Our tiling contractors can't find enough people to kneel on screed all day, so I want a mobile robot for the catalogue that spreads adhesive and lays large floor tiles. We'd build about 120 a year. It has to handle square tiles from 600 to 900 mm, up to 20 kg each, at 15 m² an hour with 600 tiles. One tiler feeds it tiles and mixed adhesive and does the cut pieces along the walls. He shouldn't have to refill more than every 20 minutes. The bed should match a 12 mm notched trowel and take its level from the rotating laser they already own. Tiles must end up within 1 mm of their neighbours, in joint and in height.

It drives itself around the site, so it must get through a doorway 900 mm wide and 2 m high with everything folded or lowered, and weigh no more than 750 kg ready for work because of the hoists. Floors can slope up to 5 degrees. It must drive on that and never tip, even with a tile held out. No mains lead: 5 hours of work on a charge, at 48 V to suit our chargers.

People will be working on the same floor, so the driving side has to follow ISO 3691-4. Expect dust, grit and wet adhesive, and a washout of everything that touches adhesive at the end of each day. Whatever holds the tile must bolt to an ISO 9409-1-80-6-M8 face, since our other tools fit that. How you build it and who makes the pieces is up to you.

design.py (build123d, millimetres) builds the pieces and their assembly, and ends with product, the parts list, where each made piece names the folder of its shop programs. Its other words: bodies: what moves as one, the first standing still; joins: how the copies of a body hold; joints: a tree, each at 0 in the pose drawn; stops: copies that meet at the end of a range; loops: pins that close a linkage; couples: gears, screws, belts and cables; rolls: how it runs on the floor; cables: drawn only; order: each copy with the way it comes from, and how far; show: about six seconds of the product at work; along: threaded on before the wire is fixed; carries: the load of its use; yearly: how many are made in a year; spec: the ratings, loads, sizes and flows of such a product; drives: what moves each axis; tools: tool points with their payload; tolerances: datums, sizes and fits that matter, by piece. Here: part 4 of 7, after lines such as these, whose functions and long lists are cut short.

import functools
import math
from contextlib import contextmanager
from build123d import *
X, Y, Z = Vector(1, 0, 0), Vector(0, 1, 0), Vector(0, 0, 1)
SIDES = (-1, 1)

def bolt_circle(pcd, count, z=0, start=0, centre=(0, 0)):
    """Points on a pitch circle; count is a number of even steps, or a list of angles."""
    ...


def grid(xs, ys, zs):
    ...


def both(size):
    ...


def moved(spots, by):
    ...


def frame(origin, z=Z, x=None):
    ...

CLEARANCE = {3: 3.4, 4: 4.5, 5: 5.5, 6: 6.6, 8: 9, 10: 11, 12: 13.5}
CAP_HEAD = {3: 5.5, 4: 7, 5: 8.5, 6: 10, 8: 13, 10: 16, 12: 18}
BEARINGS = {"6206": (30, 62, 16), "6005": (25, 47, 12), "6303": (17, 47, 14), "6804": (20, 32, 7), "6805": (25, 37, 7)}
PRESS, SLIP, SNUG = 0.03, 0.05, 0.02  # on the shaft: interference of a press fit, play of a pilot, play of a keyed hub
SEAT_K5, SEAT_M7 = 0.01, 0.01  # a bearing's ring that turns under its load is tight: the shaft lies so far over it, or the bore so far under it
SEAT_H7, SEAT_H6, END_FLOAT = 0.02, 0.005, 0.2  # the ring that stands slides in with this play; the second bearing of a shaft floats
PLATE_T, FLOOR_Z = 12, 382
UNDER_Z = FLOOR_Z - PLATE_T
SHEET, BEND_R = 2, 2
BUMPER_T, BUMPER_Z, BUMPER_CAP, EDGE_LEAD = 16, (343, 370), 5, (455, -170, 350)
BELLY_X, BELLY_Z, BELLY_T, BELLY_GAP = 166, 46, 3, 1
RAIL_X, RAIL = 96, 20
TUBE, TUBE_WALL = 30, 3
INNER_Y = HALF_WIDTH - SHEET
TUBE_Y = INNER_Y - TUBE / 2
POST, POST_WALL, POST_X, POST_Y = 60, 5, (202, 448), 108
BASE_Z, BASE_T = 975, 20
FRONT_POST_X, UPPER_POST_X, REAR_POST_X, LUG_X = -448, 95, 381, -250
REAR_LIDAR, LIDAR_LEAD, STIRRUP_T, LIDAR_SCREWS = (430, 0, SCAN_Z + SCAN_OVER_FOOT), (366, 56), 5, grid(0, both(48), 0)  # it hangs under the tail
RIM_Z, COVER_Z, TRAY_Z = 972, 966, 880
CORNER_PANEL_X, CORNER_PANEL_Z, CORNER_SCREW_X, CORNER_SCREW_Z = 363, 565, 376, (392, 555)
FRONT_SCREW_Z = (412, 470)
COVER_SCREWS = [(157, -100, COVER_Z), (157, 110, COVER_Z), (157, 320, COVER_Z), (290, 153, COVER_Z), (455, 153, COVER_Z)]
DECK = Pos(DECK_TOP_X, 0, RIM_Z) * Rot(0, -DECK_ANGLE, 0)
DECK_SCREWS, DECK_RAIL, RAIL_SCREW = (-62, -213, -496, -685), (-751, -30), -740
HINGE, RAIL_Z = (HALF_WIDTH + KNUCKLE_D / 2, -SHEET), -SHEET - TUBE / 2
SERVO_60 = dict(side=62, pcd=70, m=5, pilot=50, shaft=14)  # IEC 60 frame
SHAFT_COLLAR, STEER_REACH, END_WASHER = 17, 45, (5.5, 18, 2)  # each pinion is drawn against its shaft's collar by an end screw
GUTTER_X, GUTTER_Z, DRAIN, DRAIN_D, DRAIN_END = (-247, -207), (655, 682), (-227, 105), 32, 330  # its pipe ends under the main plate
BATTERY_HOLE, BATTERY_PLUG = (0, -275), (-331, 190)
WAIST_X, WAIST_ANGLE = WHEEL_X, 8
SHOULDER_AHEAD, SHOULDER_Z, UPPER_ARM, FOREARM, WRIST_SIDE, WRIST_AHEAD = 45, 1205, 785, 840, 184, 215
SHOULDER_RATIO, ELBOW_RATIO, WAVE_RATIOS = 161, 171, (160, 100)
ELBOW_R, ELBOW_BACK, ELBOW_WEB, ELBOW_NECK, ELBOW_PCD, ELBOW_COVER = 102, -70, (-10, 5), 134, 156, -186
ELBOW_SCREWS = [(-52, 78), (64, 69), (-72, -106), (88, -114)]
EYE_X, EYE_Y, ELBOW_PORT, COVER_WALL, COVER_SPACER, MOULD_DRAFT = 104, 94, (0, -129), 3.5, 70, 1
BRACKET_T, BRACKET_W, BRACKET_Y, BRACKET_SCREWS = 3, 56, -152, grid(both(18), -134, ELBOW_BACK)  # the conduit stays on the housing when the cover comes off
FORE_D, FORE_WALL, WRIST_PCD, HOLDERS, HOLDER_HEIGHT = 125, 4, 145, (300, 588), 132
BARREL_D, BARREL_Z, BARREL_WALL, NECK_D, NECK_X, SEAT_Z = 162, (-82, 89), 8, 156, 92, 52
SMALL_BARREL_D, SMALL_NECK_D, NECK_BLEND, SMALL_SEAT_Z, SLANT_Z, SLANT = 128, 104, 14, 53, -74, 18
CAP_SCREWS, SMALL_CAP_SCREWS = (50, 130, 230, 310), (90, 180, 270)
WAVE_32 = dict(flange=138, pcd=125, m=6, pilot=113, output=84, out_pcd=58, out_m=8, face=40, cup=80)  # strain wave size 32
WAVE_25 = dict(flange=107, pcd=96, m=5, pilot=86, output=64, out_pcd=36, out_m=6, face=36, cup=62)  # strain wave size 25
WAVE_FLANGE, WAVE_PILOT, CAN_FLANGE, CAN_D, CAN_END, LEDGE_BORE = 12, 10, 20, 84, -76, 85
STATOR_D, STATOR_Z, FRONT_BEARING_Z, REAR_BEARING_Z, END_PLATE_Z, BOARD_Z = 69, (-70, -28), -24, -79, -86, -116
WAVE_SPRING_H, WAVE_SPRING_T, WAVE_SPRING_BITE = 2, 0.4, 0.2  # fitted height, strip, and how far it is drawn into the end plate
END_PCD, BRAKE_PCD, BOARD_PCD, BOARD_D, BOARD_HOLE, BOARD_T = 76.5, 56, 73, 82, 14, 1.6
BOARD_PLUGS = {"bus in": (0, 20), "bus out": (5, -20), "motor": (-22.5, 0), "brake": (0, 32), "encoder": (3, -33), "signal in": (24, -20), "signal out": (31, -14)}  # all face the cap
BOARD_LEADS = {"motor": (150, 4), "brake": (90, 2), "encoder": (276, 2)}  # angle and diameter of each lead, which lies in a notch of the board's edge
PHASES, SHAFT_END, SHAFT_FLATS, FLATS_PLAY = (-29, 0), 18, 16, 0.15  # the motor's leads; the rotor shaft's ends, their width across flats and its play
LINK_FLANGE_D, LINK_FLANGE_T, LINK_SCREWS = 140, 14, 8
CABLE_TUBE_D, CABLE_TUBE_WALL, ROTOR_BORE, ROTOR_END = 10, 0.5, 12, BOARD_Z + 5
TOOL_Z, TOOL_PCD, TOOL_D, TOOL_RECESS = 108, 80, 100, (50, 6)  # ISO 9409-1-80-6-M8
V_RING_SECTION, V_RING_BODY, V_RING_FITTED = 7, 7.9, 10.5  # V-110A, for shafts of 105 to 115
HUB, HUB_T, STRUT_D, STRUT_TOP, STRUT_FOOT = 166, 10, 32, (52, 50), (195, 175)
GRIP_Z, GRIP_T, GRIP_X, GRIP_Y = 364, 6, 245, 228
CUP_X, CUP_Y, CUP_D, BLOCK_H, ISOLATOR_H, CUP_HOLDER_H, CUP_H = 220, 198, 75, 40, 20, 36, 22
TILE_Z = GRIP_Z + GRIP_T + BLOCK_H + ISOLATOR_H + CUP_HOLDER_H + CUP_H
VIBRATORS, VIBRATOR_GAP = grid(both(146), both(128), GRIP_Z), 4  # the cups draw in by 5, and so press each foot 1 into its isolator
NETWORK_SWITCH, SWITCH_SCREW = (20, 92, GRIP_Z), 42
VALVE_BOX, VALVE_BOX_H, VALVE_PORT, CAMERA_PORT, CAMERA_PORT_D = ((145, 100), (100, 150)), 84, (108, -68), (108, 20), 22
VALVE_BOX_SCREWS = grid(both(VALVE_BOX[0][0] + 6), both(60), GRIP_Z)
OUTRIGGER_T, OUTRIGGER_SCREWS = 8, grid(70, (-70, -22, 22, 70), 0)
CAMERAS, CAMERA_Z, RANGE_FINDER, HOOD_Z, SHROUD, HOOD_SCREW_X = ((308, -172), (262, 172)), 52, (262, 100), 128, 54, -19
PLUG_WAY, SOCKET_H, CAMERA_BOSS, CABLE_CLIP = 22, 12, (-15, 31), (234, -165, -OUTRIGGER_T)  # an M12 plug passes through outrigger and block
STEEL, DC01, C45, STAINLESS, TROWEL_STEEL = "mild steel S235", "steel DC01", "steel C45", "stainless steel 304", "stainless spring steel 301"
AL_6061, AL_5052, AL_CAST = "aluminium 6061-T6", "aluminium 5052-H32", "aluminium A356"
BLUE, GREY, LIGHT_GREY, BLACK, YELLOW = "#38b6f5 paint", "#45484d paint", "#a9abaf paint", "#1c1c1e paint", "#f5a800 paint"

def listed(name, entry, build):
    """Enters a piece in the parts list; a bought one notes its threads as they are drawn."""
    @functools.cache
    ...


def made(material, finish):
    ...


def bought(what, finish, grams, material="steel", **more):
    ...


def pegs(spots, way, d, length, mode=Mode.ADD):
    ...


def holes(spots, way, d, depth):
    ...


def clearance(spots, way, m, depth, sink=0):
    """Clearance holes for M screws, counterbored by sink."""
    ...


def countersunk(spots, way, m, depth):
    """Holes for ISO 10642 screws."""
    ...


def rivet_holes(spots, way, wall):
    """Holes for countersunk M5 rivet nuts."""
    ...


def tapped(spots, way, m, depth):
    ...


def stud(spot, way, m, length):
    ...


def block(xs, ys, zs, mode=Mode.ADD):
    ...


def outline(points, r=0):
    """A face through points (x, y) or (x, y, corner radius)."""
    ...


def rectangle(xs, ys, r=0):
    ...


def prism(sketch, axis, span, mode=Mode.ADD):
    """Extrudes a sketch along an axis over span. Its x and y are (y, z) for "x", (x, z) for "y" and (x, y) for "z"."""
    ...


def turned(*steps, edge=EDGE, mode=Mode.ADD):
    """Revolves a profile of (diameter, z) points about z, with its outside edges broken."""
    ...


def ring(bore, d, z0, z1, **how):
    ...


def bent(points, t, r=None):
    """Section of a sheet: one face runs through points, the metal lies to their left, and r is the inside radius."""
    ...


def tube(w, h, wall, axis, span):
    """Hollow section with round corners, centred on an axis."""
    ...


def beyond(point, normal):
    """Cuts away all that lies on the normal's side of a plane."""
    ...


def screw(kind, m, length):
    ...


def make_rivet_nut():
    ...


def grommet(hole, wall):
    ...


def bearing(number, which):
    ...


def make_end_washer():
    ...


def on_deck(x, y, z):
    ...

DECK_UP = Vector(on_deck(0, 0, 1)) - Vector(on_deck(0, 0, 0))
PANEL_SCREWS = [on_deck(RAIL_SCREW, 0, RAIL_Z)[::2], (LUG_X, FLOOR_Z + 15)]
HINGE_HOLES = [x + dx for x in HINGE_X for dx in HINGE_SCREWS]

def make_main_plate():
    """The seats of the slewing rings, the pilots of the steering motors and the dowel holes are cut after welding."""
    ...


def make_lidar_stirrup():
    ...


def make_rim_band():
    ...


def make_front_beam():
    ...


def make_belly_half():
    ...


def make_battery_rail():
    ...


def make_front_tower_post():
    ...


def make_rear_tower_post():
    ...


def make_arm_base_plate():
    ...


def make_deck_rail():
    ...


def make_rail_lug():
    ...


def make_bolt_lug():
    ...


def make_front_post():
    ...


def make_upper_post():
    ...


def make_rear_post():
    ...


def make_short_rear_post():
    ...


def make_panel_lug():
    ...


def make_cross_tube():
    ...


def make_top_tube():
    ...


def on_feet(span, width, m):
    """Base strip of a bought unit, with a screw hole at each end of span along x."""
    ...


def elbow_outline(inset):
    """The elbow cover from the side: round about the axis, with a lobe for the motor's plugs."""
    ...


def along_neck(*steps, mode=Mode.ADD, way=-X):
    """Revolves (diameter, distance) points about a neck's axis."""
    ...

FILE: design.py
def elbow_flutes(width, start):
    """Cuts the recesses of the four screws, open to the outside."""
    for x, y in ELBOW_SCREWS:
        with BuildSketch(Plane.XY.offset(start), mode=Mode.PRIVATE) as slot:
            SlotCenterPoint(Vector(x, y) + Vector(x, max(y, 0)).normalized() * 20, (x, y), width)
        extrude(slot.sketch, ELBOW_COVER - start, taper=-MOULD_DRAFT, mode=Mode.SUBTRACT)


def elbow_cover_skin():
    with BuildPart() as skin:
        extrude(Pos(0, 0, ELBOW_BACK) * elbow_outline(0), ELBOW_BACK - ELBOW_COVER, -Z, taper=MOULD_DRAFT)
        fillet(skin.edges().group_by(Axis.Z)[0], 7)
        elbow_flutes(24, ELBOW_BACK - COVER_SPACER - COVER_WALL)
    return skin.part


def elbow_cover_room():
    with BuildPart() as room:
        extrude(Pos(0, 0, ELBOW_BACK) * elbow_outline(COVER_WALL), ELBOW_BACK - ELBOW_COVER - COVER_WALL, -Z, taper=MOULD_DRAFT)
        fillet(room.edges().group_by(Axis.Z)[0], 7 - COVER_WALL)
        elbow_flutes(24 + 2 * COVER_WALL, ELBOW_BACK - COVER_SPACER)
        pegs([(x, y, ELBOW_BACK - COVER_SPACER) for x, y in ELBOW_SCREWS], -Z, CLEARANCE[5], COVER_WALL)
        x, z = ELBOW_PORT
        notch = outline([(x - 20.5, ELBOW_BACK), (x - 19, z - 19, 18), (x + 19, z - 19, 18), (x + 20.5, ELBOW_BACK)])  # open to the rim, round the conduit's elbow
        prism(notch, "y", (BRACKET_Y - 20, BRACKET_Y + 10))
        add(elbow_cover_skin(), mode=Mode.INTERSECT)
    return room.part


@bought("hexagon spacer M5 x 70, male and female", "zinc steel", 26)
def make_cover_spacer():
    with BuildPart() as spacer:
        prism(outline([p[:2] for p in bolt_circle(9.2, 6)]), "z", (0, COVER_SPACER))
        stud((0, 0, 0), -Z, 5, 10)
        tapped([(0, 0, COVER_SPACER)], -Z, 5, 14)
    return spacer.part


ELBOW_GLAND = Vector(ELBOW_PORT[0], BRACKET_Y, ELBOW_PORT[1])


@made(DC01, GREY)
def make_gland_bracket():
    x, z = ELBOW_PORT
    with BuildPart() as bracket:  # it shuts the cover's notch from inside
        prism(bent([(BRACKET_SCREWS[0][1] + 10, ELBOW_BACK), (BRACKET_Y, ELBOW_BACK), (BRACKET_Y, z - 24)], BRACKET_T), "x", [x + dx for dx in both(BRACKET_W / 2)])
        holes([ELBOW_GLAND], Y, 25.5, BRACKET_T)
        clearance(BRACKET_SCREWS, -Z, 5, BRACKET_T)
    return bracket.part


@made("ABS", GREY)
def make_elbow_cover():
    with BuildPart() as cover:
        add(elbow_cover_skin())
        add(elbow_cover_room(), mode=Mode.SUBTRACT)
    return cover.part


@bought("eye bolt DIN 580 M8", "zinc steel", 60)
def make_eye_bolt():
    with BuildPart() as eye:
        turned((0, 0), (22, 0), (22, 5), (12, 14), (0, 14))
        with Locations(Pos(0, 0, 30) * Rot(90, 0, 0)):
            Torus(16, 4.5)
        stud((0, 0, 0), -Z, 8, 13)
    return eye.part


FORE_FLANGE_BORE, FORE_PILOT_H, FORE_PILOT_PLAY = 110, 4, 0.2  # pilot and bore are both milled
ELBOW_FLANGE, WRIST_FLANGE = dict(pilot=134, d=178, t=10, socket=3), dict(pilot=130, d=NECK_D, t=7, socket=2)
FORE_ENDS = (ELBOW_NECK + ELBOW_FLANGE["socket"], FOREARM - NECK_X - WRIST_FLANGE["socket"])


@made(AL_6061, GREY)
def make_forearm_tube():
    with BuildPart() as pipe:
        ring(FORE_D - 2 * FORE_WALL, FORE_D, *FORE_ENDS, edge=0)
    return pipe.part


def forearm_flange(pilot, d, t, socket, stock=0):
    """Its face and pilot are welded with stock on them, and cut, like its holes, on the finished weldment."""
    spigot = pilot - FORE_PILOT_PLAY + 2 * stock
    with BuildPart() as flange:
        turned((FORE_FLANGE_BORE, -FORE_PILOT_H), (spigot, -FORE_PILOT_H), (spigot, -stock), (d, -stock), (d, t), (FORE_D + 0.3, t), (FORE_D + 0.3, socket), (FORE_FLANGE_BORE, socket))
    return flange.part


@made(AL_6061, GREY)
def make_elbow_flange():
    blank = forearm_flange(**ELBOW_FLANGE)
    with BuildPart() as flange:
        add(blank)
        clearance(bolt_circle(ELBOW_PCD, 12, 0, 15), Z, 6, ELBOW_FLANGE["t"])
    return flange.part


@made(AL_6061, GREY)
def make_wrist_flange():
    blank = forearm_flange(**WRIST_FLANGE)
    with BuildPart() as flange:
        add(blank)
        clearance(bolt_circle(WRIST_PCD, 12, 0, 15), Z, 5, WRIST_FLANGE["t"])
    return flange.part


@bought("worm-drive band clamp 125 with a swivel ring for the conduit", "stainless steel", 110, STAINLESS)
def make_conduit_holder():
    with BuildPart() as holder:
        ring(FORE_D, FORE_D + 2.4, -6, 6, edge=0)
        block(both(7), (-FORE_D / 2 - 0.6, -FORE_D / 2 - 12), both(6))
        block(both(9), (FORE_D / 2 + 0.6, FORE_D / 2 + 8), both(12))
        block(both(3), (FORE_D / 2 + 2, HOLDER_HEIGHT - 24), both(6))
        pegs([(-10, HOLDER_HEIGHT - 36, 0)], X, 18, 20)
        pegs([(0, HOLDER_HEIGHT, -7)], Z, 52, 14)
        holes([(0, HOLDER_HEIGHT, -7)], Z, 44, 14)
    return holder.part


# ---------------------------------------------------------------- Wrist
@functools.cache
def wrist_body(stock=0):
    with BuildPart() as body:
        ring(0, BARREL_D, BARREL_Z[0] - stock, BARREL_Z[1] + stock, edge=0)
        along_neck((0, 0), (NECK_D, 0), (NECK_D, NECK_X + stock), (0, NECK_X + stock))
    return body.part


def barrel_room(bore, seat, low, high):
    """The hollow of a wrist barrel, with the ledge that the motor can is screwed to."""
    ledge = seat - CAN_FLANGE
    r, hole = bore / 2, LEDGE_BORE / 2 - 2.5
    revolve(Plane.XZ * outline([(0, low), (r, low), (r, ledge - 16, 6), (hole, ledge - 14), (hole, ledge + 2.5), (r, ledge + 2.5, 2.5), (r, high), (0, high)]), Axis.Z)


@functools.cache
def wrist_room(past=0):
    with BuildPart() as room:
        along_neck((0, 0), (125, 0), (125, NECK_X + past), (0, NECK_X + past))
        ring(0, BARREL_D, -100, 100, mode=Mode.SUBTRACT)
        pegs([(-60, 0, -18)], -X, 48, 26)
        barrel_room(BARREL_D - 2 * BARREL_WALL, SEAT_Z, BARREL_Z[0] - past, BARREL_Z[1] + past)
    return room.part


def can_seat(size, seat):
    ledge = seat - CAN_FLANGE
    holes([(0, 0, ledge)], Z, size["flange"] + 3, 5)
    holes([(0, 0, ledge)], -Z, LEDGE_BORE, 18)
    tapped(bolt_circle(size["pcd"], 8, ledge, 22.5), -Z, size["m"], 12)


def neck_spots(neck):
    """Places and inward directions of the screws round a neck whose face lies at x = -neck."""
    return [(Vector(LINK_FLANGE_T / 2 - neck, y, z), Vector(0, -y, -z).normalized()) for y, z, _ in bolt_circle(NECK_D, LINK_SCREWS, 0, 22.5)]


def neck_socket(neck):
    holes([(-neck, 0, 0)], X, LINK_FLANGE_D, LINK_FLANGE_T)
    for spot, way in neck_spots(neck):
        countersunk([spot], way, 5, 10)


def wrist_housing():
    add(wrist_body())
    add(wrist_room(), mode=Mode.SUBTRACT)
    can_seat(WAVE_32, SEAT_Z)
    tapped(bolt_circle(BARREL_D - BARREL_WALL, CAP_SCREWS, BARREL_Z[0]), Z, 4, 12)


@made(AL_CAST, GREY)
def make_pitch_housing():
    with BuildPart() as housing:
        wrist_housing()
        holes([(-NECK_X, 0, 0)], X, 130, 5)
        tapped([(-NECK_X, y, z) for y, z, _ in bolt_circle(WRIST_PCD, 12, 0, 15)], X, 5, 14)
    return housing.part


@made(AL_CAST, GREY)
def make_tilt_housing():
    with BuildPart() as housing:
        wrist_housing()
        neck_socket(NECK_X)
    return housing.part


LINK_Z = SEAT_Z + WAVE_32["face"]
SMALL_NECK_X = WRIST_AHEAD - LINK_Z
SLANT_FRAME = Pos(0, 0, SLANT_Z) * Rot(0, -SLANT, 0) * Rot(180, 0, 0)  # the small cap's seat, z outward
SMALL_CAP_SPOTS = [(x / math.cos(math.radians(SLANT)), y, 0) for x, y, _ in bolt_circle(SMALL_BARREL_D - BARREL_WALL - 1, SMALL_CAP_SCREWS)]


@functools.cache
def turn_body(stock=0):
    with BuildPart() as body:
        ring(0, SMALL_BARREL_D, SLANT_Z - 30, SMALL_SEAT_Z + 30, edge=0)
        along_neck((0, 0), (SMALL_NECK_D, 0), (SMALL_NECK_D, SMALL_NECK_X - 30), (0, SMALL_NECK_X - 30))
        fillet([e for e in body.edges() if e.geom_type not in (GeomType.LINE, GeomType.CIRCLE)], NECK_BLEND)
        beyond((0, 0, SMALL_SEAT_Z + stock), Z)
        beyond((SLANT_FRAME * Pos(0, 0, stock)).position, SLANT_FRAME.z_axis.direction)
        along_neck((0, SMALL_NECK_X - 42), (SMALL_NECK_D - 2, SMALL_NECK_X - 42), (NECK_D, SMALL_NECK_X - 30), (NECK_D, SMALL_NECK_X + stock), (0, SMALL_NECK_X + stock))
    return body.part


@functools.cache
def turn_room(past=0):
    with BuildPart() as room:
        along_neck((0, 0), (SMALL_NECK_D - 2 * BARREL_WALL, 0), (SMALL_NECK_D - 2 * BARREL_WALL, SMALL_NECK_X - 35), (125, SMALL_NECK_X - 22), (125, SMALL_NECK_X + past), (0, SMALL_NECK_X + past))
        ring(0, SMALL_BARREL_D, -100, 100, mode=Mode.SUBTRACT)
        pegs([(-44, 0, -14)], -X, 44, 26)
        barrel_room(SMALL_BARREL_D - 2 * BARREL_WALL, SMALL_SEAT_Z, SLANT_Z - 22 - past, SMALL_SEAT_Z + past)
    return room.part


@made(AL_CAST, GREY)
def make_turn_housing():
    with BuildPart() as housing:
        add(turn_body())
        add(turn_room(), mode=Mode.SUBTRACT)
        can_seat(WAVE_25, SMALL_SEAT_Z)
        neck_socket(SMALL_NECK_X)
        tapped([(SLANT_FRAME * Pos(p)).position for p in SMALL_CAP_SPOTS], -SLANT_FRAME.z_axis.direction, 3, 8)
    return housing.part


@bought("self-adhesive aluminium type plate 46 x 46 x 0.5", "aluminium", 3, AL_5052)
def make_type_plate():
    with BuildPart() as plate:
        ring(SMALL_BARREL_D, SMALL_BARREL_D + 1, -100, 100, edge=0)
        prism(rectangle(both(23), (-26, 20), 2), "x", (0, SMALL_BARREL_D), Mode.INTERSECT)
    return plate.part


def cap_body(d, height, wall):
    """A low dome with two flats beside a level crown; with wall, the room inside it."""
    with BuildPart(mode=Mode.PRIVATE) as dome:
        revolve(Plane.XZ * outline([(0, -wall), (d / 2 - wall, -wall), (d / 2 - 2 - wall, height - wall, 0.45 * height - wall), (0, height - wall)]), Axis.Z)
        for side in SIDES:
            beyond((0, side * 0.23 * d, height - wall), (0, side * 0.3, 1))
    return dome.part


def blue_cap(d, height, spots, m):
    add(cap_body(d, height, 0))
    with BuildPart(mode=Mode.PRIVATE) as room:
        add(cap_body(d - 4, height, 3))
        pegs(moved(spots, -Z * 3), Z, 17, height, Mode.SUBTRACT)
    add(room.part, mode=Mode.SUBTRACT)
    holes(spots, Z, CLEARANCE[m], height)
    holes(moved(spots, Z * 8), Z, CAP_HEAD[m] + 2, height)


@made("PA12", BLUE)
def make_wrist_cap():
    with BuildPart() as cap:
        blue_cap(BARREL_D + 6, 28, bolt_circle(BARREL_D - BARREL_WALL, CAP_SCREWS), 4)
    return cap.part


@made("PA12", BLUE)
def make_small_wrist_cap():
    with BuildPart() as cap:
        blue_cap(SMALL_BARREL_D + 7, 34, SMALL_CAP_SPOTS, 3)
        block((-SMALL_BARREL_D, min(SMALL_CAP_SPOTS)[0]), both(CAP_HEAD[3] / 2 + 1), (8, 34), Mode.SUBTRACT)  # the recess over the neck is open to the outside
    return cap.part


def flatted_bore(span):
    """A bore that slides over an end of the rotor shaft, and is driven by its two flats."""
    with BuildSketch(mode=Mode.PRIVATE) as bore:
        Circle(SHAFT_END / 2)
        Rectangle(SHAFT_END, SHAFT_FLATS, mode=Mode.INTERSECT)
    prism(bore.sketch, "z", span, Mode.SUBTRACT)


def strain_wave(size, name, what, grams):
    """Circular spline with its crossed roller bearing, flexspline with the output, and wave generator; the flange stands on z = 0."""
    entry = {"bought": f"strain wave reducer {what}, with crossed roller bearing", "finish": "steel", "material": "steel"}
    cup, out, face, body = size["cup"], size["output"], size["face"], size["pilot"] - SLIP

    def case():
        with BuildPart() as part:
            turned((cup + 0.2, 1 - WAVE_PILOT), (body, 1 - WAVE_PILOT), (body, 0), (size["flange"], 0), (size["flange"], WAVE_FLANGE), (body, WAVE_FLANGE), (body, face - 3), (out + 0.1, face - 3),
                   (out + 0.1, 31), (out + 8.1, 27), (out + 0.1, 23), (out + 0.1, 20), (cup + 0.2, 20))
            clearance(bolt_circle(size["pcd"], 8, 0, 22.5), Z, size["m"], WAVE_FLANGE)
        return part.part

    def output():
        with BuildPart() as part:
            turned((cup - 2, -8), (cup, -8), (cup, 20.1), (out, 20.1), (out, 23), (out + 8, 27), (out, 31), (out, face), (16, face), (16, 17), (cup - 2, 17))
            tapped(bolt_circle(size["out_pcd"], 6, face), -Z, size["out_m"], 14)
        return part.part

    def generator():
        with BuildPart() as part:
            turned((0, -8), (cup - 2.2, -8), (cup - 2.2, 4), (30, 4), (30, 12), (0, 12))
            flatted_bore((-8, 12))
        return part.part
    return [listed(f"{name} {piece}", {**entry, "grams": share * grams}, build) for piece, share, build in (("circular spline", 0.6, case), ("flexspline", 0.3, output), ("wave generator", 0.1, generator))]


WAVE_LARGE = strain_wave(WAVE_32, "Large", f"size 32, {WAVE_RATIOS[0]}:1", 3200)
WAVE_SMALL = strain_wave(WAVE_25, "Small", f"size 25, {WAVE_RATIOS[1]}:1", 1500)


def motor_can(size):
    seat = BEARINGS["6804"][1] + SEAT_H7
    turned((size["pilot"], 0), (size["flange"], 0), (size["flange"], -CAN_FLANGE), (LEDGE_BORE - SLIP, -CAN_FLANGE), (LEDGE_BORE - SLIP, -CAN_FLANGE - 10), (CAN_D, -CAN_FLANGE - 11), (CAN_D, CAN_END),
           (STATOR_D, CAN_END), (STATOR_D, STATOR_Z[1]), (STATOR_D - 6, STATOR_Z[1]), (STATOR_D - 6, FRONT_BEARING_Z), (seat, FRONT_BEARING_Z), (seat, -17), (27, -17), (27, -15), (30, -15), (30, -WAVE_PILOT), (size["pilot"], -WAVE_PILOT))
    clearance(bolt_circle(size["pcd"], 8, 0, 22.5), -Z, size["m"], CAN_FLANGE)
    tapped(bolt_circle(END_PCD, 4, CAN_END, 45), Z, 4, 12)


@made(AL_6061, "aluminium")
def make_large_motor_can():
    with BuildPart() as can:
        motor_can(WAVE_32)
    return can.part


@made(AL_6061, "aluminium")
def make_small_motor_can():
    with BuildPart() as can:
        motor_can(WAVE_25)
    return can.part


BOARD_SCREWS = bolt_circle(BOARD_PCD, (0, 110, 250))


@made(AL_6061, "aluminium")
def make_motor_end_plate():
    seat, spigot, floor = BEARINGS["6804"][1] + SEAT_H7, REAR_BEARING_Z + BEARINGS["6804"][2], REAR_BEARING_Z - WAVE_SPRING_H
    with BuildPart() as plate:
        turned((27, END_PLATE_Z), (CAN_D, END_PLATE_Z), (CAN_D, CAN_END), (STATOR_D - SLIP, CAN_END), (STATOR_D - SLIP, spigot), (seat, spigot), (seat, floor), (27, floor))
        clearance(bolt_circle(END_PCD, 4, END_PLATE_Z, 45), Z, 4, CAN_END - END_PLATE_Z)
        tapped(bolt_circle(BRAKE_PCD, 3, END_PLATE_Z), Z, 3, spigot - END_PLATE_Z)
        tapped(moved(BOARD_SCREWS, Z * END_PLATE_Z), Z, 3, 8)
        holes([(*PHASES, END_PLATE_Z)], Z, 6.5, spigot - END_PLATE_Z)  # motor leads
    return plate.part


FLAT_SPANS = ((-8, 12), (ROTOR_END, END_PLATE_Z - 1))  # for the wave generator and the brake disc


@made(C45, "blackened steel")
def make_rotor_shaft():
    seat, rear = BEARINGS["6804"][0] + SEAT_K5, REAR_BEARING_Z + BEARINGS["6804"][2]
    with BuildPart() as shaft:
        turned((ROTOR_BORE, 12), (SHAFT_END - SLIP, 12), (SHAFT_END - SLIP, -8), (seat, -8), (seat, FRONT_BEARING_Z), (23.5 - SLIP, FRONT_BEARING_Z), (23.5 - SLIP, rear), (seat, rear), (seat, REAR_BEARING_Z - 1),
               (SHAFT_END - SLIP, REAR_BEARING_Z - 1), (SHAFT_END - SLIP, ROTOR_END), (ROTOR_BORE, ROTOR_END), edge=0.3)
        for side in SIDES:
            for span in FLAT_SPANS:
                block(both(SHAFT_END), (side * (SHAFT_FLATS - FLATS_PLAY) / 2, side * SHAFT_END), span, Mode.SUBTRACT)
    return shaft.part


@bought("wave spring for ball bearing 6804, 27.4 x 31.6 x 0.4, four waves, 2.75 free, 60 N at 2 high", "steel", 0.6, "spring steel", flexible=True)
def make_wave_spring():
    rise = WAVE_SPRING_H + WAVE_SPRING_BITE - WAVE_SPRING_T
    rims = [Edge.make_spline([Vector(x, y, rise * (1 + math.cos(k * math.pi / 3)) / 2) for k, (x, y, _) in enumerate(bolt_circle(d, 24))], periodic=True) for d in (27.4, 31.6)]
    with BuildPart() as spring:  # four waves
        add(Solid.extrude(Face.make_surface_from_curves(*rims), Z * WAVE_SPRING_T))
    return spring.part


FRAMELESS = "frameless servo motor 69 x 30, 48 V 400 W 2 N m"


@bought(FRAMELESS, "copper", 440)
def make_wrist_stator():
    with BuildPart() as stator:
        low, high = STATOR_Z
        turned((43, low + 6), (46, low + 6), (46, low), (53, low), (53, low + 6), (STATOR_D, low + 6), (STATOR_D, high), (43, high))
    return stator.part


@bought(FRAMELESS, "steel", 170)
def make_wrist_rotor():
    with BuildPart() as rotor:
        ring(23.5, 42, STATOR_Z[0] + 6, STATOR_Z[1])
    return rotor.part


@bought("rotary shaft seal 20 x 30 x 5, NBR", "black rubber", 4, "rubber NBR")
def make_shaft_seal():
    with BuildPart() as seal:
        turned((19.6, -15), (30.2, -15), (30.2, -10), (27, -10), (27, -13), (19.6, -13), edge=0.4)
    return seal.part


BRAKE = "spring brake 48 V 8 W 3 N m, hollow"
BRAKE_Z = END_PLATE_Z - 19


@bought(BRAKE, "blackened steel", 260)
def make_brake_body():
    with BuildPart() as body:
        turned((26, END_PLATE_Z), (64, END_PLATE_Z), (64, BRAKE_Z), (20, BRAKE_Z), (20, END_PLATE_Z - 10), (48, END_PLATE_Z - 10), (48, END_PLATE_Z - 3), (26, END_PLATE_Z - 3))
        clearance(bolt_circle(BRAKE_PCD, 3, BRAKE_Z), Z, 3, END_PLATE_Z - BRAKE_Z)
        block((-34, -25), both(4), (BRAKE_Z, END_PLATE_Z), Mode.SUBTRACT)
    return body.part


@bought(BRAKE, "steel", 35)
def make_brake_disc():
    span = (END_PLATE_Z - 9.8, END_PLATE_Z - 3.2)
    with BuildPart() as disc:  # it floats on the shaft's flats between armature and counter face
        ring(0, 47, *span)
        flatted_bore(span)
    return disc.part


ENCODER = "absolute magnetic ring encoder 19 bit 3.3 V, multi-turn"


@bought(ENCODER, "steel", 18)
def make_encoder_ring():
    with BuildPart() as magnet:
        ring(SHAFT_END, 34, BRAKE_Z - 6, BRAKE_Z - 2)
    return magnet.part


@bought(ENCODER, "green plastic", 6, "PBT-GF30")
def make_encoder_head():
    with BuildPart() as head:
        block(both(10), (-28, -17.6), (BRAKE_Z - 6, BRAKE_Z))
    return head.part


SPACER = END_PLATE_Z - BOARD_Z


@bought(f"hexagon spacer M3 x {SPACER}, male and female", "brass", 6, "brass C360")
def make_board_spacer():
    with BuildPart() as spacer:
        prism(outline([p[:2] for p in bolt_circle(6.3, 6)]), "z", (0, SPACER))
        stud((0, 0, 0), -Z, 3, 5)
        tapped([(0, 0, SPACER)], -Z, 3, 8)
    return spacer.part


def lead_way(lead):
    """Where a lead passes the board, sunk within its outline."""
    angle, d = BOARD_LEADS[lead]
    return bolt_circle(BOARD_D - d, [angle])[0][:2]


@made("FR4", "green plastic")
def make_joint_board():
    with BuildPart() as board:
        ring(BOARD_HOLE, BOARD_D, 0, BOARD_T, edge=0)
        with BuildSketch() as notches:
            for lead, (_, d) in BOARD_LEADS.items():
                SlotCenterPoint(Vector(lead_way(lead)) * 1.2, lead_way(lead), d + 2)
        extrude(notches.sketch, BOARD_T, mode=Mode.SUBTRACT)
        holes(BOARD_SCREWS, Z, 3.2, BOARD_T)
        for plug, pegs_at in (("bus in", grid(both(8), 3.2, 0)), ("bus out", grid(both(8), 3.2, 0)), ("motor", grid(-3.2, both(10.9), 0))):  # the locating pegs of the power plugs
            holes(moved(pegs_at, Vector(BOARD_PLUGS[plug])), Z, 3, BOARD_T)
    return board.part


@made(AL_6061, "aluminium")
def make_link_flange():
    with BuildPart() as flange:
        turned((CABLE_TUBE_D + SLIP, 0), (WAVE_32["output"] + SLIP, 0), (WAVE_32["output"] + SLIP, -2), (LINK_FLANGE_D - SLIP, -2), (LINK_FLANGE_D - SLIP, LINK_FLANGE_T), (CABLE_TUBE_D + SLIP, LINK_FLANGE_T))
        clearance(bolt_circle(WAVE_32["out_pcd"], 6, LINK_FLANGE_T), -Z, 8, LINK_FLANGE_T, 8)
        for x, y, z in bolt_circle(LINK_FLANGE_D, LINK_SCREWS, LINK_FLANGE_T / 2, 22.5):
            tapped([(x, y, z)], Vector(-x, -y, 0).normalized(), 5, 14)
    return flange.part


@made(STAINLESS, "stainless steel")
def make_cable_tube():
    """Turns with the link, and keeps the bus cable off the rotor shaft."""
    with BuildPart() as pipe:
        ring(CABLE_TUBE_D - 2 * CABLE_TUBE_WALL, CABLE_TUBE_D, BOARD_Z - WAVE_32["face"] - 4, LINK_FLANGE_T, edge=0)
    return pipe.part


@bought("flanged polymer plain bush 10 x 12 x 9, dry running to 1.5 m/s", "#e0c040 plastic", 0.6, "acetal (POM)")
def make_tube_bush():
    bore, seat = CABLE_TUBE_D + 0.1, ROTOR_BORE + 0.08
    with BuildPart() as bush:  # carries the cable tube's free end in the rotor, and centres it while its glue sets
        turned((bore, -1), (15, -1), (15, 0), (seat, 0), (seat, 8), (bore, 8), edge=0.3)
    return bush.part


@bought("ribbed blanking plug for a 16 hole", "black rubber", 2, "rubber EPDM")
def make_blanking_plug():
    with BuildPart() as plug:
        turned((0, -8), (16.3, -8), (16.3, 0), (20, 0), (20, 2), (0, 2))
    return plug.part


FLANGE_TOP = TOOL_Z - SMALL_SEAT_Z - WAVE_25["face"]
FLANGE_FLOOR = FLANGE_TOP - TOOL_RECESS[1]


@made(C45, "chrome")
def make_tool_flange():
    top, pilot, rim, shaft, lip = FLANGE_TOP, WAVE_25["output"] + SLIP, TOOL_D - SNUG, WAVE_25["flange"], V_RING_FITTED - WAVE_25["face"]
    with BuildPart() as flange:  # the skirt's rim is the V-ring's counterface, from shaft + 3 to shaft + 21
        turned((16, 0), (pilot, 0), (pilot, -2), (shaft + 3, -2), (shaft + 3, lip), (shaft + 21, lip), (shaft + 21, lip + 6), (120, lip + 8), (120, 1), (104, 3), (104, 9), (rim, 9), (rim, top), (TOOL_RECESS[0], top), (TOOL_RECESS[0], FLANGE_FLOOR), (16, FLANGE_FLOOR))
        clearance(bolt_circle(WAVE_25["out_pcd"], 6, FLANGE_FLOOR), -Z, 6, FLANGE_FLOOR, 7)
        tapped(bolt_circle(TOOL_PCD, 6, top, 30), -Z, 8, 16)
        holes([(TOOL_PCD / 2, 0, top)], -Z, 8, 10)
    return flange.part


@bought("V-ring seal V-110A, NBR", "black rubber", 22, "rubber NBR")
def make_flange_seal():
    bore, d, tip = WAVE_25["flange"] - 0.6, WAVE_25["flange"] + 2 * V_RING_SECTION, V_RING_FITTED + 0.3
    with BuildPart() as seal:  # it is stretched onto the reducer's flange and backed by the housing; its lip runs on the tool flange
        turned((bore, 0), (d, 0), (d, V_RING_BODY - 2), (bore + 6, V_RING_BODY - 1), (d + 1, tip - 1.5), (d, tip), (bore, V_RING_BODY), edge=0)
    return seal.part


# ---------------------------------------------------------------- Gripper
STRUT_RUN = math.dist(STRUT_TOP, STRUT_FOOT)
STRUT_RISE = GRIP_Z - 2 * HUB_T
GRIP_UNDER = GRIP_Z + GRIP_T
STRUT_FEET = grid(both(STRUT_FOOT[0]), both(STRUT_FOOT[1]), GRIP_UNDER)
CUPS = grid(both(CUP_X), both(CUP_Y), GRIP_Z)
BLOCK_NUTS = grid((-75, 15), 0, -BLOCK_H / 2)
BLOCK_SCREWS = [p for x, _, _ in BLOCK_NUTS for p in grid(both(CUP_X + x), both(CUP_Y), GRIP_Z)]
VALVE_SCREWS = grid(both(50), 0, GRIP_Z)
SWITCH_SCREWS = moved(grid(both(SWITCH_SCREW), 0, 0), Vector(NETWORK_SWITCH))


@made(AL_6061, GREY)
def make_gripper_hub():
    with BuildPart() as hub:
        prism(rectangle(both(HUB / 2), both(HUB / 2), 10), "z", (0, HUB_T))
        holes([(0, 0, 0)], Z, TOOL_RECESS[0], HUB_T)
        clearance(bolt_circle(TOOL_PCD, 6, 0, 30), Z, 8, HUB_T)
        holes([(TOOL_PCD / 2, 0, 0)], Z, 8, HUB_T)
        tapped(OUTRIGGER_SCREWS, Z, 5, HUB_T)
    return hub.part


@made(AL_6061, "aluminium")
def make_centring_ring():
    d, depth = TOOL_RECESS
    with BuildPart() as spigot:
        turned((42, 1 - depth), (d - SNUG, 1 - depth), (d - SNUG, 0), (d + SLIP, 1), (d + SLIP, HUB_T), (d + 5, HUB_T), (d + 5, HUB_T + 4), (42, HUB_T + 4))
    return spigot.part


@made(AL_6061, GREY)
def make_gripper_strut():
    half, lean = math.hypot(STRUT_RUN, STRUT_RISE) / 2, Vector(-STRUT_RUN, 0, STRUT_RISE).normalized()
    with BuildPart() as strut:
        ring(STRUT_D - 4, STRUT_D, -half - STRUT_D, half + STRUT_D, edge=0)
        for side in SIDES:
            beyond((0, 0, side * half), lean * side)
    return strut.part


@made(AL_6061, GREY)
def make_strut_foot():
    with BuildPart() as foot:
        pegs([(0, 0, 0)], Z, 42, HUB_T)
        tapped([(0, 0, 0)], Z, 6, HUB_T)
    return foot.part


@made(AL_6061, GREY)
def make_gripper_frame():
    with BuildPart() as plate:
        prism(rectangle(both(GRIP_X), both(GRIP_Y), 4), "z", (GRIP_Z, GRIP_UNDER))
        for side in SIDES:
            prism(rectangle((side * 160, side * 220), both(125), 12), "z", (GRIP_Z, GRIP_UNDER), Mode.SUBTRACT)
            prism(rectangle(both(105), (side * 165, side * 205), 12), "z", (GRIP_Z, GRIP_UNDER), Mode.SUBTRACT)
        holes(grid(both(95), both(40), GRIP_Z), Z, 40, GRIP_T)
        clearance(VIBRATORS, Z, 8, GRIP_T)
        countersunk(STRUT_FEET, -Z, 6, GRIP_T)
        clearance(BLOCK_SCREWS, Z, 5, GRIP_T)
        tapped(VALVE_SCREWS + SWITCH_SCREWS + VALVE_BOX_SCREWS, Z, 4, GRIP_T)
    return plate.part


@made(AL_6061, BLACK)
def make_cup_block():
    with BuildPart() as bar:
        tube(58, BLOCK_H, 4, "x", (-95, GRIP_X - CUP_X))
        clearance([(0, 0, BLOCK_H / 2)], -Z, 8, 4)
        holes([(0, 0, -BLOCK_H / 2)], Z, CAP_HEAD[8] + 1, 4)  # lets the screw in, so that it clamps one wall only
        rivet_holes(BLOCK_NUTS, Z, 4)
    return bar.part


@bought("rubber isolator 30 x 20, M8 male and female", "#55585c rubber", 40, "rubber NR")
def make_cup_isolator():
    with BuildPart() as mount:
        turned((0, 0), (30, 0), (30, 3), (25, 10), (30, 17), (30, ISOLATOR_H), (0, ISOLATOR_H), edge=0)
        tapped([(0, 0, 0)], Z, 8, 12)
        stud((0, 0, ISOLATOR_H), Z, 8, 10)
    return mount.part


@made(AL_6061, "aluminium")
def make_cup_holder():
    with BuildPart() as holder:
        turned((0, 0), (44, 0), (44, 8), (64, 8), (64, CUP_HOLDER_H), (0, CUP_HOLDER_H), edge=1.5)
        tapped([(0, 0, 0)], Z, 8, 13)
        tapped([(0, 0, CUP_HOLDER_H)], -Z, 10, 18)
        holes([(-32, 0, 22)], X, 4.2, 32)
        tapped([(-32, 0, 22)], X, 5, 9)
        tapped([(32, 0, 22)], -X, 5, 12)  # spare port
    return holder.part


@bought("flat suction cup 75, silicone, M10 fitting", "#e4e4e0 rubber", 60, "silicone")
def make_suction_cup():
    with BuildPart() as cup:
        turned((0, 0), (56, 0), (58, 8), (CUP_D, 15), (CUP_D, CUP_H), (CUP_D - 6, CUP_H), (46, 12), (0, 10), edge=0)
        stud((0, 0, 0), -Z, 10, 9)
        holes([(0, 0, -9)], Z, 5, 30)
    return cup.part


@bought("push-in fitting M5 for 6 tube", "steel", 6, "brass C360")
def make_tube_fitting():
    with BuildPart() as fitting:
        ring(0, 12, 0, 15)
        stud((0, 0, 0), -Z, 5, 5)
        holes([(0, 0, 15)], -Z, 6.1, 10)
        holes([(0, 0, -5)], Z, 2.5, 20)
    return fitting.part

@bought("tile vibrator 48 V 25 W with a hard polyamide foot", "#c9cacb paint", 520, AL_6061)
def make_tile_vibrator():
    reach = TILE_Z - GRIP_UNDER - ISOLATOR_H - VIBRATOR_GAP
    with BuildPart() as vibrator:
        turned((0, 0), (30, 0), (30, 10), (50, 12), (50, 50), (54, 58), (68, reach - 5), (68, reach), (0, reach), edge=1)
        tapped([(0, 0, 0)], Z, 8, 16)
    return vibrator.part


@bought("five-port gigabit Ethernet switch with PoE, 48 V 20 W", "#b9bcc0 paint", 220, AL_6061)
def make_network_switch():
    with BuildPart() as switch:
        on_feet(SWITCH_SCREW, 44, 4)
        block(both(34), both(22), (3, 30))
    return switch.part


@bought("valve block 24 V 4 W on Ethernet, with vacuum switch, check valve, normally closed release valve, level sensor and 48 V vibrator output", "#2a2c30 paint", 450, AL_6061)
def make_valve_block():
    with BuildPart() as valves:
        on_feet(VALVE_SCREWS[-1][0], 50, 4)
        block(both(42), both(25), (3, 30))
        pegs(grid((-26, 0, 26), 0, 30), Z, 20, 18)
    return valves.part


def valve_box_outline(inset):
    (a, b), (c, d) = VALVE_BOX
    quarter = [(a - inset, b - 0.4 * inset), (c - 0.4 * inset, d - inset)]
    half = quarter + [(-x, y) for x, y in quarter[::-1]]
    return outline(half + [(-x, -y) for x, y in half], 5 - inset)


def valve_box_skin():
    with BuildPart() as skin:
        extrude(Pos(0, 0, GRIP_Z) * valve_box_outline(0), VALVE_BOX_H, -Z, taper=MOULD_DRAFT)
        for x, y, z in VALVE_BOX_SCREWS:  # ears
            prism(rectangle((x - math.copysign(12, x), x + math.copysign(6, x)), (y - 9, y + 9), 3), "z", (z - 3, z))
    return skin.part


def valve_box_room():
    with BuildPart() as room:
        extrude(Pos(0, 0, GRIP_Z) * valve_box_outline(3), VALVE_BOX_H - 3, -Z, taper=MOULD_DRAFT)
        pegs([(*VALVE_PORT, GRIP_Z - VALVE_BOX_H)], Z, 25.5, 3)
        pegs([(*CAMERA_PORT, GRIP_Z - VALVE_BOX_H)], Z, CAMERA_PORT_D, 3)
        pegs(VALVE_BOX_SCREWS, -Z, CLEARANCE[4], 3)
    return room.part


@made("ABS", "#5a5f66 paint")
def make_valve_box():
    with BuildPart() as box:
        add(valve_box_skin())
        add(valve_box_room(), mode=Mode.SUBTRACT)
    return box.part


CAMERA_SCREWS = grid(both(17), 0, 0)


@made(AL_6061, GREY)
def make_outrigger():
    (near_x, near_y), (far_x, far_y) = CAMERAS
    with BuildPart() as plate:
        prism(outline([(56, -82), (near_x - 36, near_y - 34), (near_x + 46, near_y - 34), (near_x + 46, near_y + 34), (far_x + 30, far_y - 30), (far_x + 30, far_y + 28), (far_x - 28, far_y + 28), (56, 82)], 6), "z", (-OUTRIGGER_T, 0))
        prism(outline([(92, -66), (near_x - 36, near_y + 6), (near_x + 8, near_y + 40), (far_x - 18, far_y - 105), (far_x - 40, far_y - 10), (92, 66)], 8), "z", (-OUTRIGGER_T, 0), Mode.SUBTRACT)
        clearance(OUTRIGGER_SCREWS, -Z, 5, OUTRIGGER_T)
        for centre in (*CAMERAS, RANGE_FINDER):
            clearance(moved(CAMERA_SCREWS, Vector(centre)), -Z, 4, OUTRIGGER_T)
            holes([(centre[0], centre[1], 0)], -Z, PLUG_WAY, OUTRIGGER_T)
    return plate.part


@bought("self-adhesive cable clip 34 x 30", "#3a3d42 plastic", 8, "PA6")
def make_cable_clip():
    with BuildPart() as clip:
        prism(rectangle(both(15), (-14, 0), 2), "x", both(17))
        holes([(-17, 0, -7)], X, 7, 34)
    return clip.part


@made(AL_6061, BLACK)
def make_camera_block():
    with BuildPart() as spacer:
        block(both(25), both(25), (0, CAMERA_Z))
        clearance(CAMERA_SCREWS, Z, 4, CAMERA_Z)
        holes([(0, 0, 0)], Z, PLUG_WAY, CAMERA_Z)
        for side in SIDES:
            tapped([(0, side * 25, 20)], Y * -side, 4, 15)
    return spacer.part


CAMERA = "GigE camera 5 Mpx, PoE 4 W, M12 socket, with lens and LED ring"


@bought(CAMERA, "#1478c8 paint", 180, AL_6061)
def make_camera():
    with BuildPart() as body:
        prism(rectangle(both(22), both(22), 3), "z", (0, 50))
        pegs([(0, 0, 0)], -Z, 12, SOCKET_H)
        tapped(CAMERA_SCREWS, Z, 4, 14)
        x, z = CAMERA_BOSS
        pegs([(x, -25, z)], Y, 8, 50)
        for side in SIDES:
            tapped([(x, side * 25, z)], Y * -side, 4, 11)
    return body.part


@bought(CAMERA, "black paint", 120, AL_6061)
def make_camera_lens():
    with BuildPart() as lens:
        turned((0, 50), (30, 50), (30, 54), (40, 54), (40, 108), (30, 108), (30, 104), (0, 104), edge=1)
    return lens.part


@bought("laser range finder, PoE 2 W, M12 socket", "#1478c8 paint", 130, "zinc")
def make_range_finder():
    with BuildPart() as body:
        prism(rectangle(both(23), both(14), 3), "z", (0, 56))
        pegs([(0, 0, 0)], -Z, 12, SOCKET_H)
        tapped(CAMERA_SCREWS, Z, 4, 14)
    return body.part


@made(AL_6061, "#d5d6d8 paint")
def make_camera_shroud():
    with BuildPart() as shroud:
        prism(rectangle(both(SHROUD / 2), both(SHROUD / 2), 1), "z", (0, HOOD_Z))
        block(both(SHROUD / 2 - 1.8), both(SHROUD / 2 - 1.8), (0, HOOD_Z), Mode.SUBTRACT)
        clearance([(0, -30, 20), (CAMERA_BOSS[0], -30, CAMERA_Z + CAMERA_BOSS[1]), (HOOD_SCREW_X, -30, HOOD_Z - 10)], Y, 4, 60)
    return shroud.part


def flared(top, mouth, height, wall, z=0):
    """A square funnel that opens along z."""
    for inset, mode in ((0, Mode.ADD), (wall, Mode.SUBTRACT)):
        loft([Pos(0, 0, h) * rectangle(both(w / 2 - inset), both(w / 2 - inset)) for w, h in ((top, z), (mouth, z + height))], mode=mode)


@made("PA12", "#ded8cc paint")
def make_lamp_hood():
    with BuildPart() as hood:
        flared(58, 108, 54, 2.2)
        block(both(29), both(29), (0, 2))
        block(both(24.9), both(24.9), (-18, 0))
        holes([(0, 0, -18)], Z, 42, 20)
        holes([(HOOD_SCREW_X, -30, -10)], Y, 3, 60)
    return hood.part


@made("PA12", "#ded8cc paint")
def make_lens_hood():
    with BuildPart() as hood:
        flared(46, 72, 26, 2.2)
        block(both(23), both(23), (-10, 2))
        holes([(0, 0, -10)], Z, 40.2, 12)
    return hood.part


@bought("TAPPING 3.9x13", "steel", 1)
def make_hood_screw():
    with BuildPart() as fixing:
        turned((0, -13), (3.9, -13), (3.9, 0), (7.5, 0), (7.5, 1.6), (5, 2.8), (0, 2.8), edge=0)
    return fixing.part


# ---------------------------------------------------------------- Where each copy goes, in the order of assembly
# Screws without a lock nut are set with medium thread locker, plain dowels with retaining compound, and the flanges of grease rooms with liquid gasket
COPIES, BODIES, JOINS, JOINTS, STOPS, COUPLES, DRIVES, STEPS = {}, {"frame": []}, [], [], [], [], [], [[]]
CLEAR = 120  # how far a piece travels to its place, unless its step says more or less


class Station:
    """A frame on one body, in which pieces are put."""

    def __init__(self, body, base=Location()):
        self.body, self.base = body, base

    def at(self, *place):
        return Station(self.body, self.base * (place[0] if isinstance(place[0], Location) else Pos(*place)))

    def on(self, body):
        return Station(body, self.base)

    def point(self, *p):
        return [round(v, 3) for v in (self.base * Pos(*p)).position]

    def way(self, v):
        return [round(c, 6) for c in (self.base * Pos(v)).position - self.base.position]

    def copy(self, make, place=Location()):
        places = COPIES.setdefault(make.piece, (make, []))[1]
        places.append(self.base * place)
        BODIES.setdefault(self.body, []).append(name := f"{make.piece}-{len(places)}")
        return name

    def step(self, names, come):
        """come: the side that they come from, with the travel as its length, or a list of straight moves from their place outward."""
        way = {"path": [self.way(move) for move in come]} if isinstance(come, list) else {"from": self.way(come.normalized()), "travel": round(come.length) if come.length > 2 else CLEAR}
        STEPS[-1].append({"put": list(names), **way})
        return names

    def put(self, make, come, *places):
        """One step: copies of a piece, which come from one side. Gives the name, or the names of several."""
        names = self.step([self.copy(make, p if isinstance(p, Location) else Pos(p)) for p in places or [Location()]], come)
        return names if len(names) > 1 else names[0]

    def unit(self, come, *parts):
        """One step: the parts of a bought unit, as (piece, body)."""
        return self.step([self.on(body).copy(make) for make, body in parts], come)

    def screws(self, kind, m, length, spots, way, lift=0, singly=False, via=()):
        """Screws that are driven along way, their heads lift before the spots; via: the moves that bring them there."""
        back = -way * (length + 4 + max(-lift, 0))
        for batch in [[p] for p in spots] if singly else [spots]:
            self.put(screw(kind, m, length), [back, *via] if via else back, *[frame(Vector(p) - way * lift, -way) for p in batch])

    def nuts(self, how, make, wall, spots, out, travel=16):
        """Rivet nuts or clinch nuts, set in a wall from the side out."""
        names = self.put(make, out * travel, *[frame(p, out) for p in spots])
        join(how, wall, *([names] if len(spots) == 1 else names))

    def bearing(self, number, come, inner, outer):
        return self.unit(come, (bearing(number, "inner"), inner), (bearing(number, "outer"), outer))

    @contextmanager
    def bench(self, name, come):
        """What is put within is built aside, and then comes as one."""
        STEPS.append([])
        yield
        steps = STEPS.pop()
        STEPS[-1].append({"group": name, "steps": steps})
        self.step([f"@{name}"], come)

    def joint(self, name, moves, axis=Z, kind="hinge", **more):
        JOINTS.append({"name": name, "type": kind, "on": self.body, "moves": moves, "at": self.point(0, 0, 0), "axis": self.way(axis), **more})


def join(how, piece, *others):
    JOINS.extend([piece, other, how] for other in others)


def drive(joint, by, rated, peak, speed, brake=True):
    DRIVES.append({"joint": joint, "by": list(by), "rated": rated, "peak": peak, "speed": speed, "brake": brake})


def couple(follows, driver, ratio, between, **more):
    COUPLES.append({"follows": follows, "drive": driver, "ratio": ratio, "between": list(between), **more})


chassis = Station("frame")
slope = chassis.at(DECK)
deck = slope.on("deck")


def weld_frame():
    """MIG welded in a jig, then powder coated."""
    plate = chassis.put(make_main_plate, Z)
    band = chassis.put(make_rim_band, X)
    beam = chassis.put(make_front_beam, -X)
    halves = [chassis.put(make_belly_half, -Z * 340, Rot(0, 0, turn)) for turn in (180, 0)]
    join("weld", plate, band, beam, *halves)
    join("weld", band, beam)
    join("weld", *halves)
    for half, x in zip(halves, both(RAIL_X)):
        join("weld", half, chassis.put(make_battery_rail, -Y * 740, (x, 0, BELLY_Z + BELLY_T)))
    front, rear = (chassis.put(make, Z, *grid(x, both(POST_Y), 0)) for make, x in zip((make_front_tower_post, make_rear_tower_post), POST_X))
    join("weld", plate, *front, *rear)
    join("weld", chassis.put(make_arm_base_plate, Z, (WAIST_X, 0, BASE_Z)), *front, *rear)
    nuts = []
    for side in SIDES:
        y, face = side * TUBE_Y, side * INNER_Y
        first, upper, last = (chassis.put(make, Z, (x, y, 0)) for make, x in ((make_front_post, FRONT_POST_X), (make_upper_post, UPPER_POST_X), (make_rear_post if side < 0 else make_short_rear_post, REAR_POST_X)))
        lug = chassis.put(make_panel_lug, Z, Pos(LUG_X, y, FLOOR_Z) * Rot(0, 0, 90 + 90 * side))
        rail = slope.put(make_deck_rail, Z, (0, y, RAIL_Z))
        join("weld", plate, first, upper, last, lug)
        join("weld", rail, first, upper, slope.put(make_bolt_lug if side < 0 else make_rail_lug, Y * -side * 100))
        nuts += [(first, grid(FRONT_POST_X - TUBE / 2, y, FRONT_SCREW_Z), -X), (last, grid(CORNER_SCREW_X, face, CORNER_SCREW_Z), Y * side), (rail, [on_deck(x, y, -SHEET) for x in DECK_SCREWS], DECK_UP)]
        nuts += [(wall, [(x, face, z)], Y * side) for wall, (x, z) in zip((rail, lug), PANEL_SCREWS)]
        nuts += [(rail, [on_deck(x, y + TUBE / 2, RAIL_Z) for x in (HINGE_HOLES if side > 0 else HINGE_HOLES[2:])], Y)]
    join("weld", plate, chassis.put(make_lidar_stirrup, -Z))
    cross = chassis.put(make_cross_tube, Z, (COVER_SCREWS[0][0], 0, COVER_Z - TUBE / 2))
    top = chassis.put(make_top_tube, Y, (0, COVER_SCREWS[-1][1], COVER_Z - TUBE / 2))
    join("weld", cross, *front)
    join("weld", top, front[1], rear[1])
    for row in [*nuts, (cross, COVER_SCREWS[:3], Z), (top, COVER_SCREWS[3:], Z)]:
        chassis.nuts("crimp", make_rivet_nut, *row)
    for hole, place in ((SERVO_60["pilot"], BATTERY_HOLE), (14, EDGE_LEAD[:2]), (20, LIDAR_LEAD), (DRAIN_D + 8, DRAIN)):
        chassis.put(grommet(hole, PLATE_T), Z * 30, (*place, UNDER_Z))
    return band


def end_screw(face):
    """Washer and screw that draw a pinion against the collar of its shaft."""
    face.put(make_end_washer, Z * 40)
    face.screws("Button", 5, 12, [(0, 0, END_WASHER[2])], -Z, via=[Z * 30])
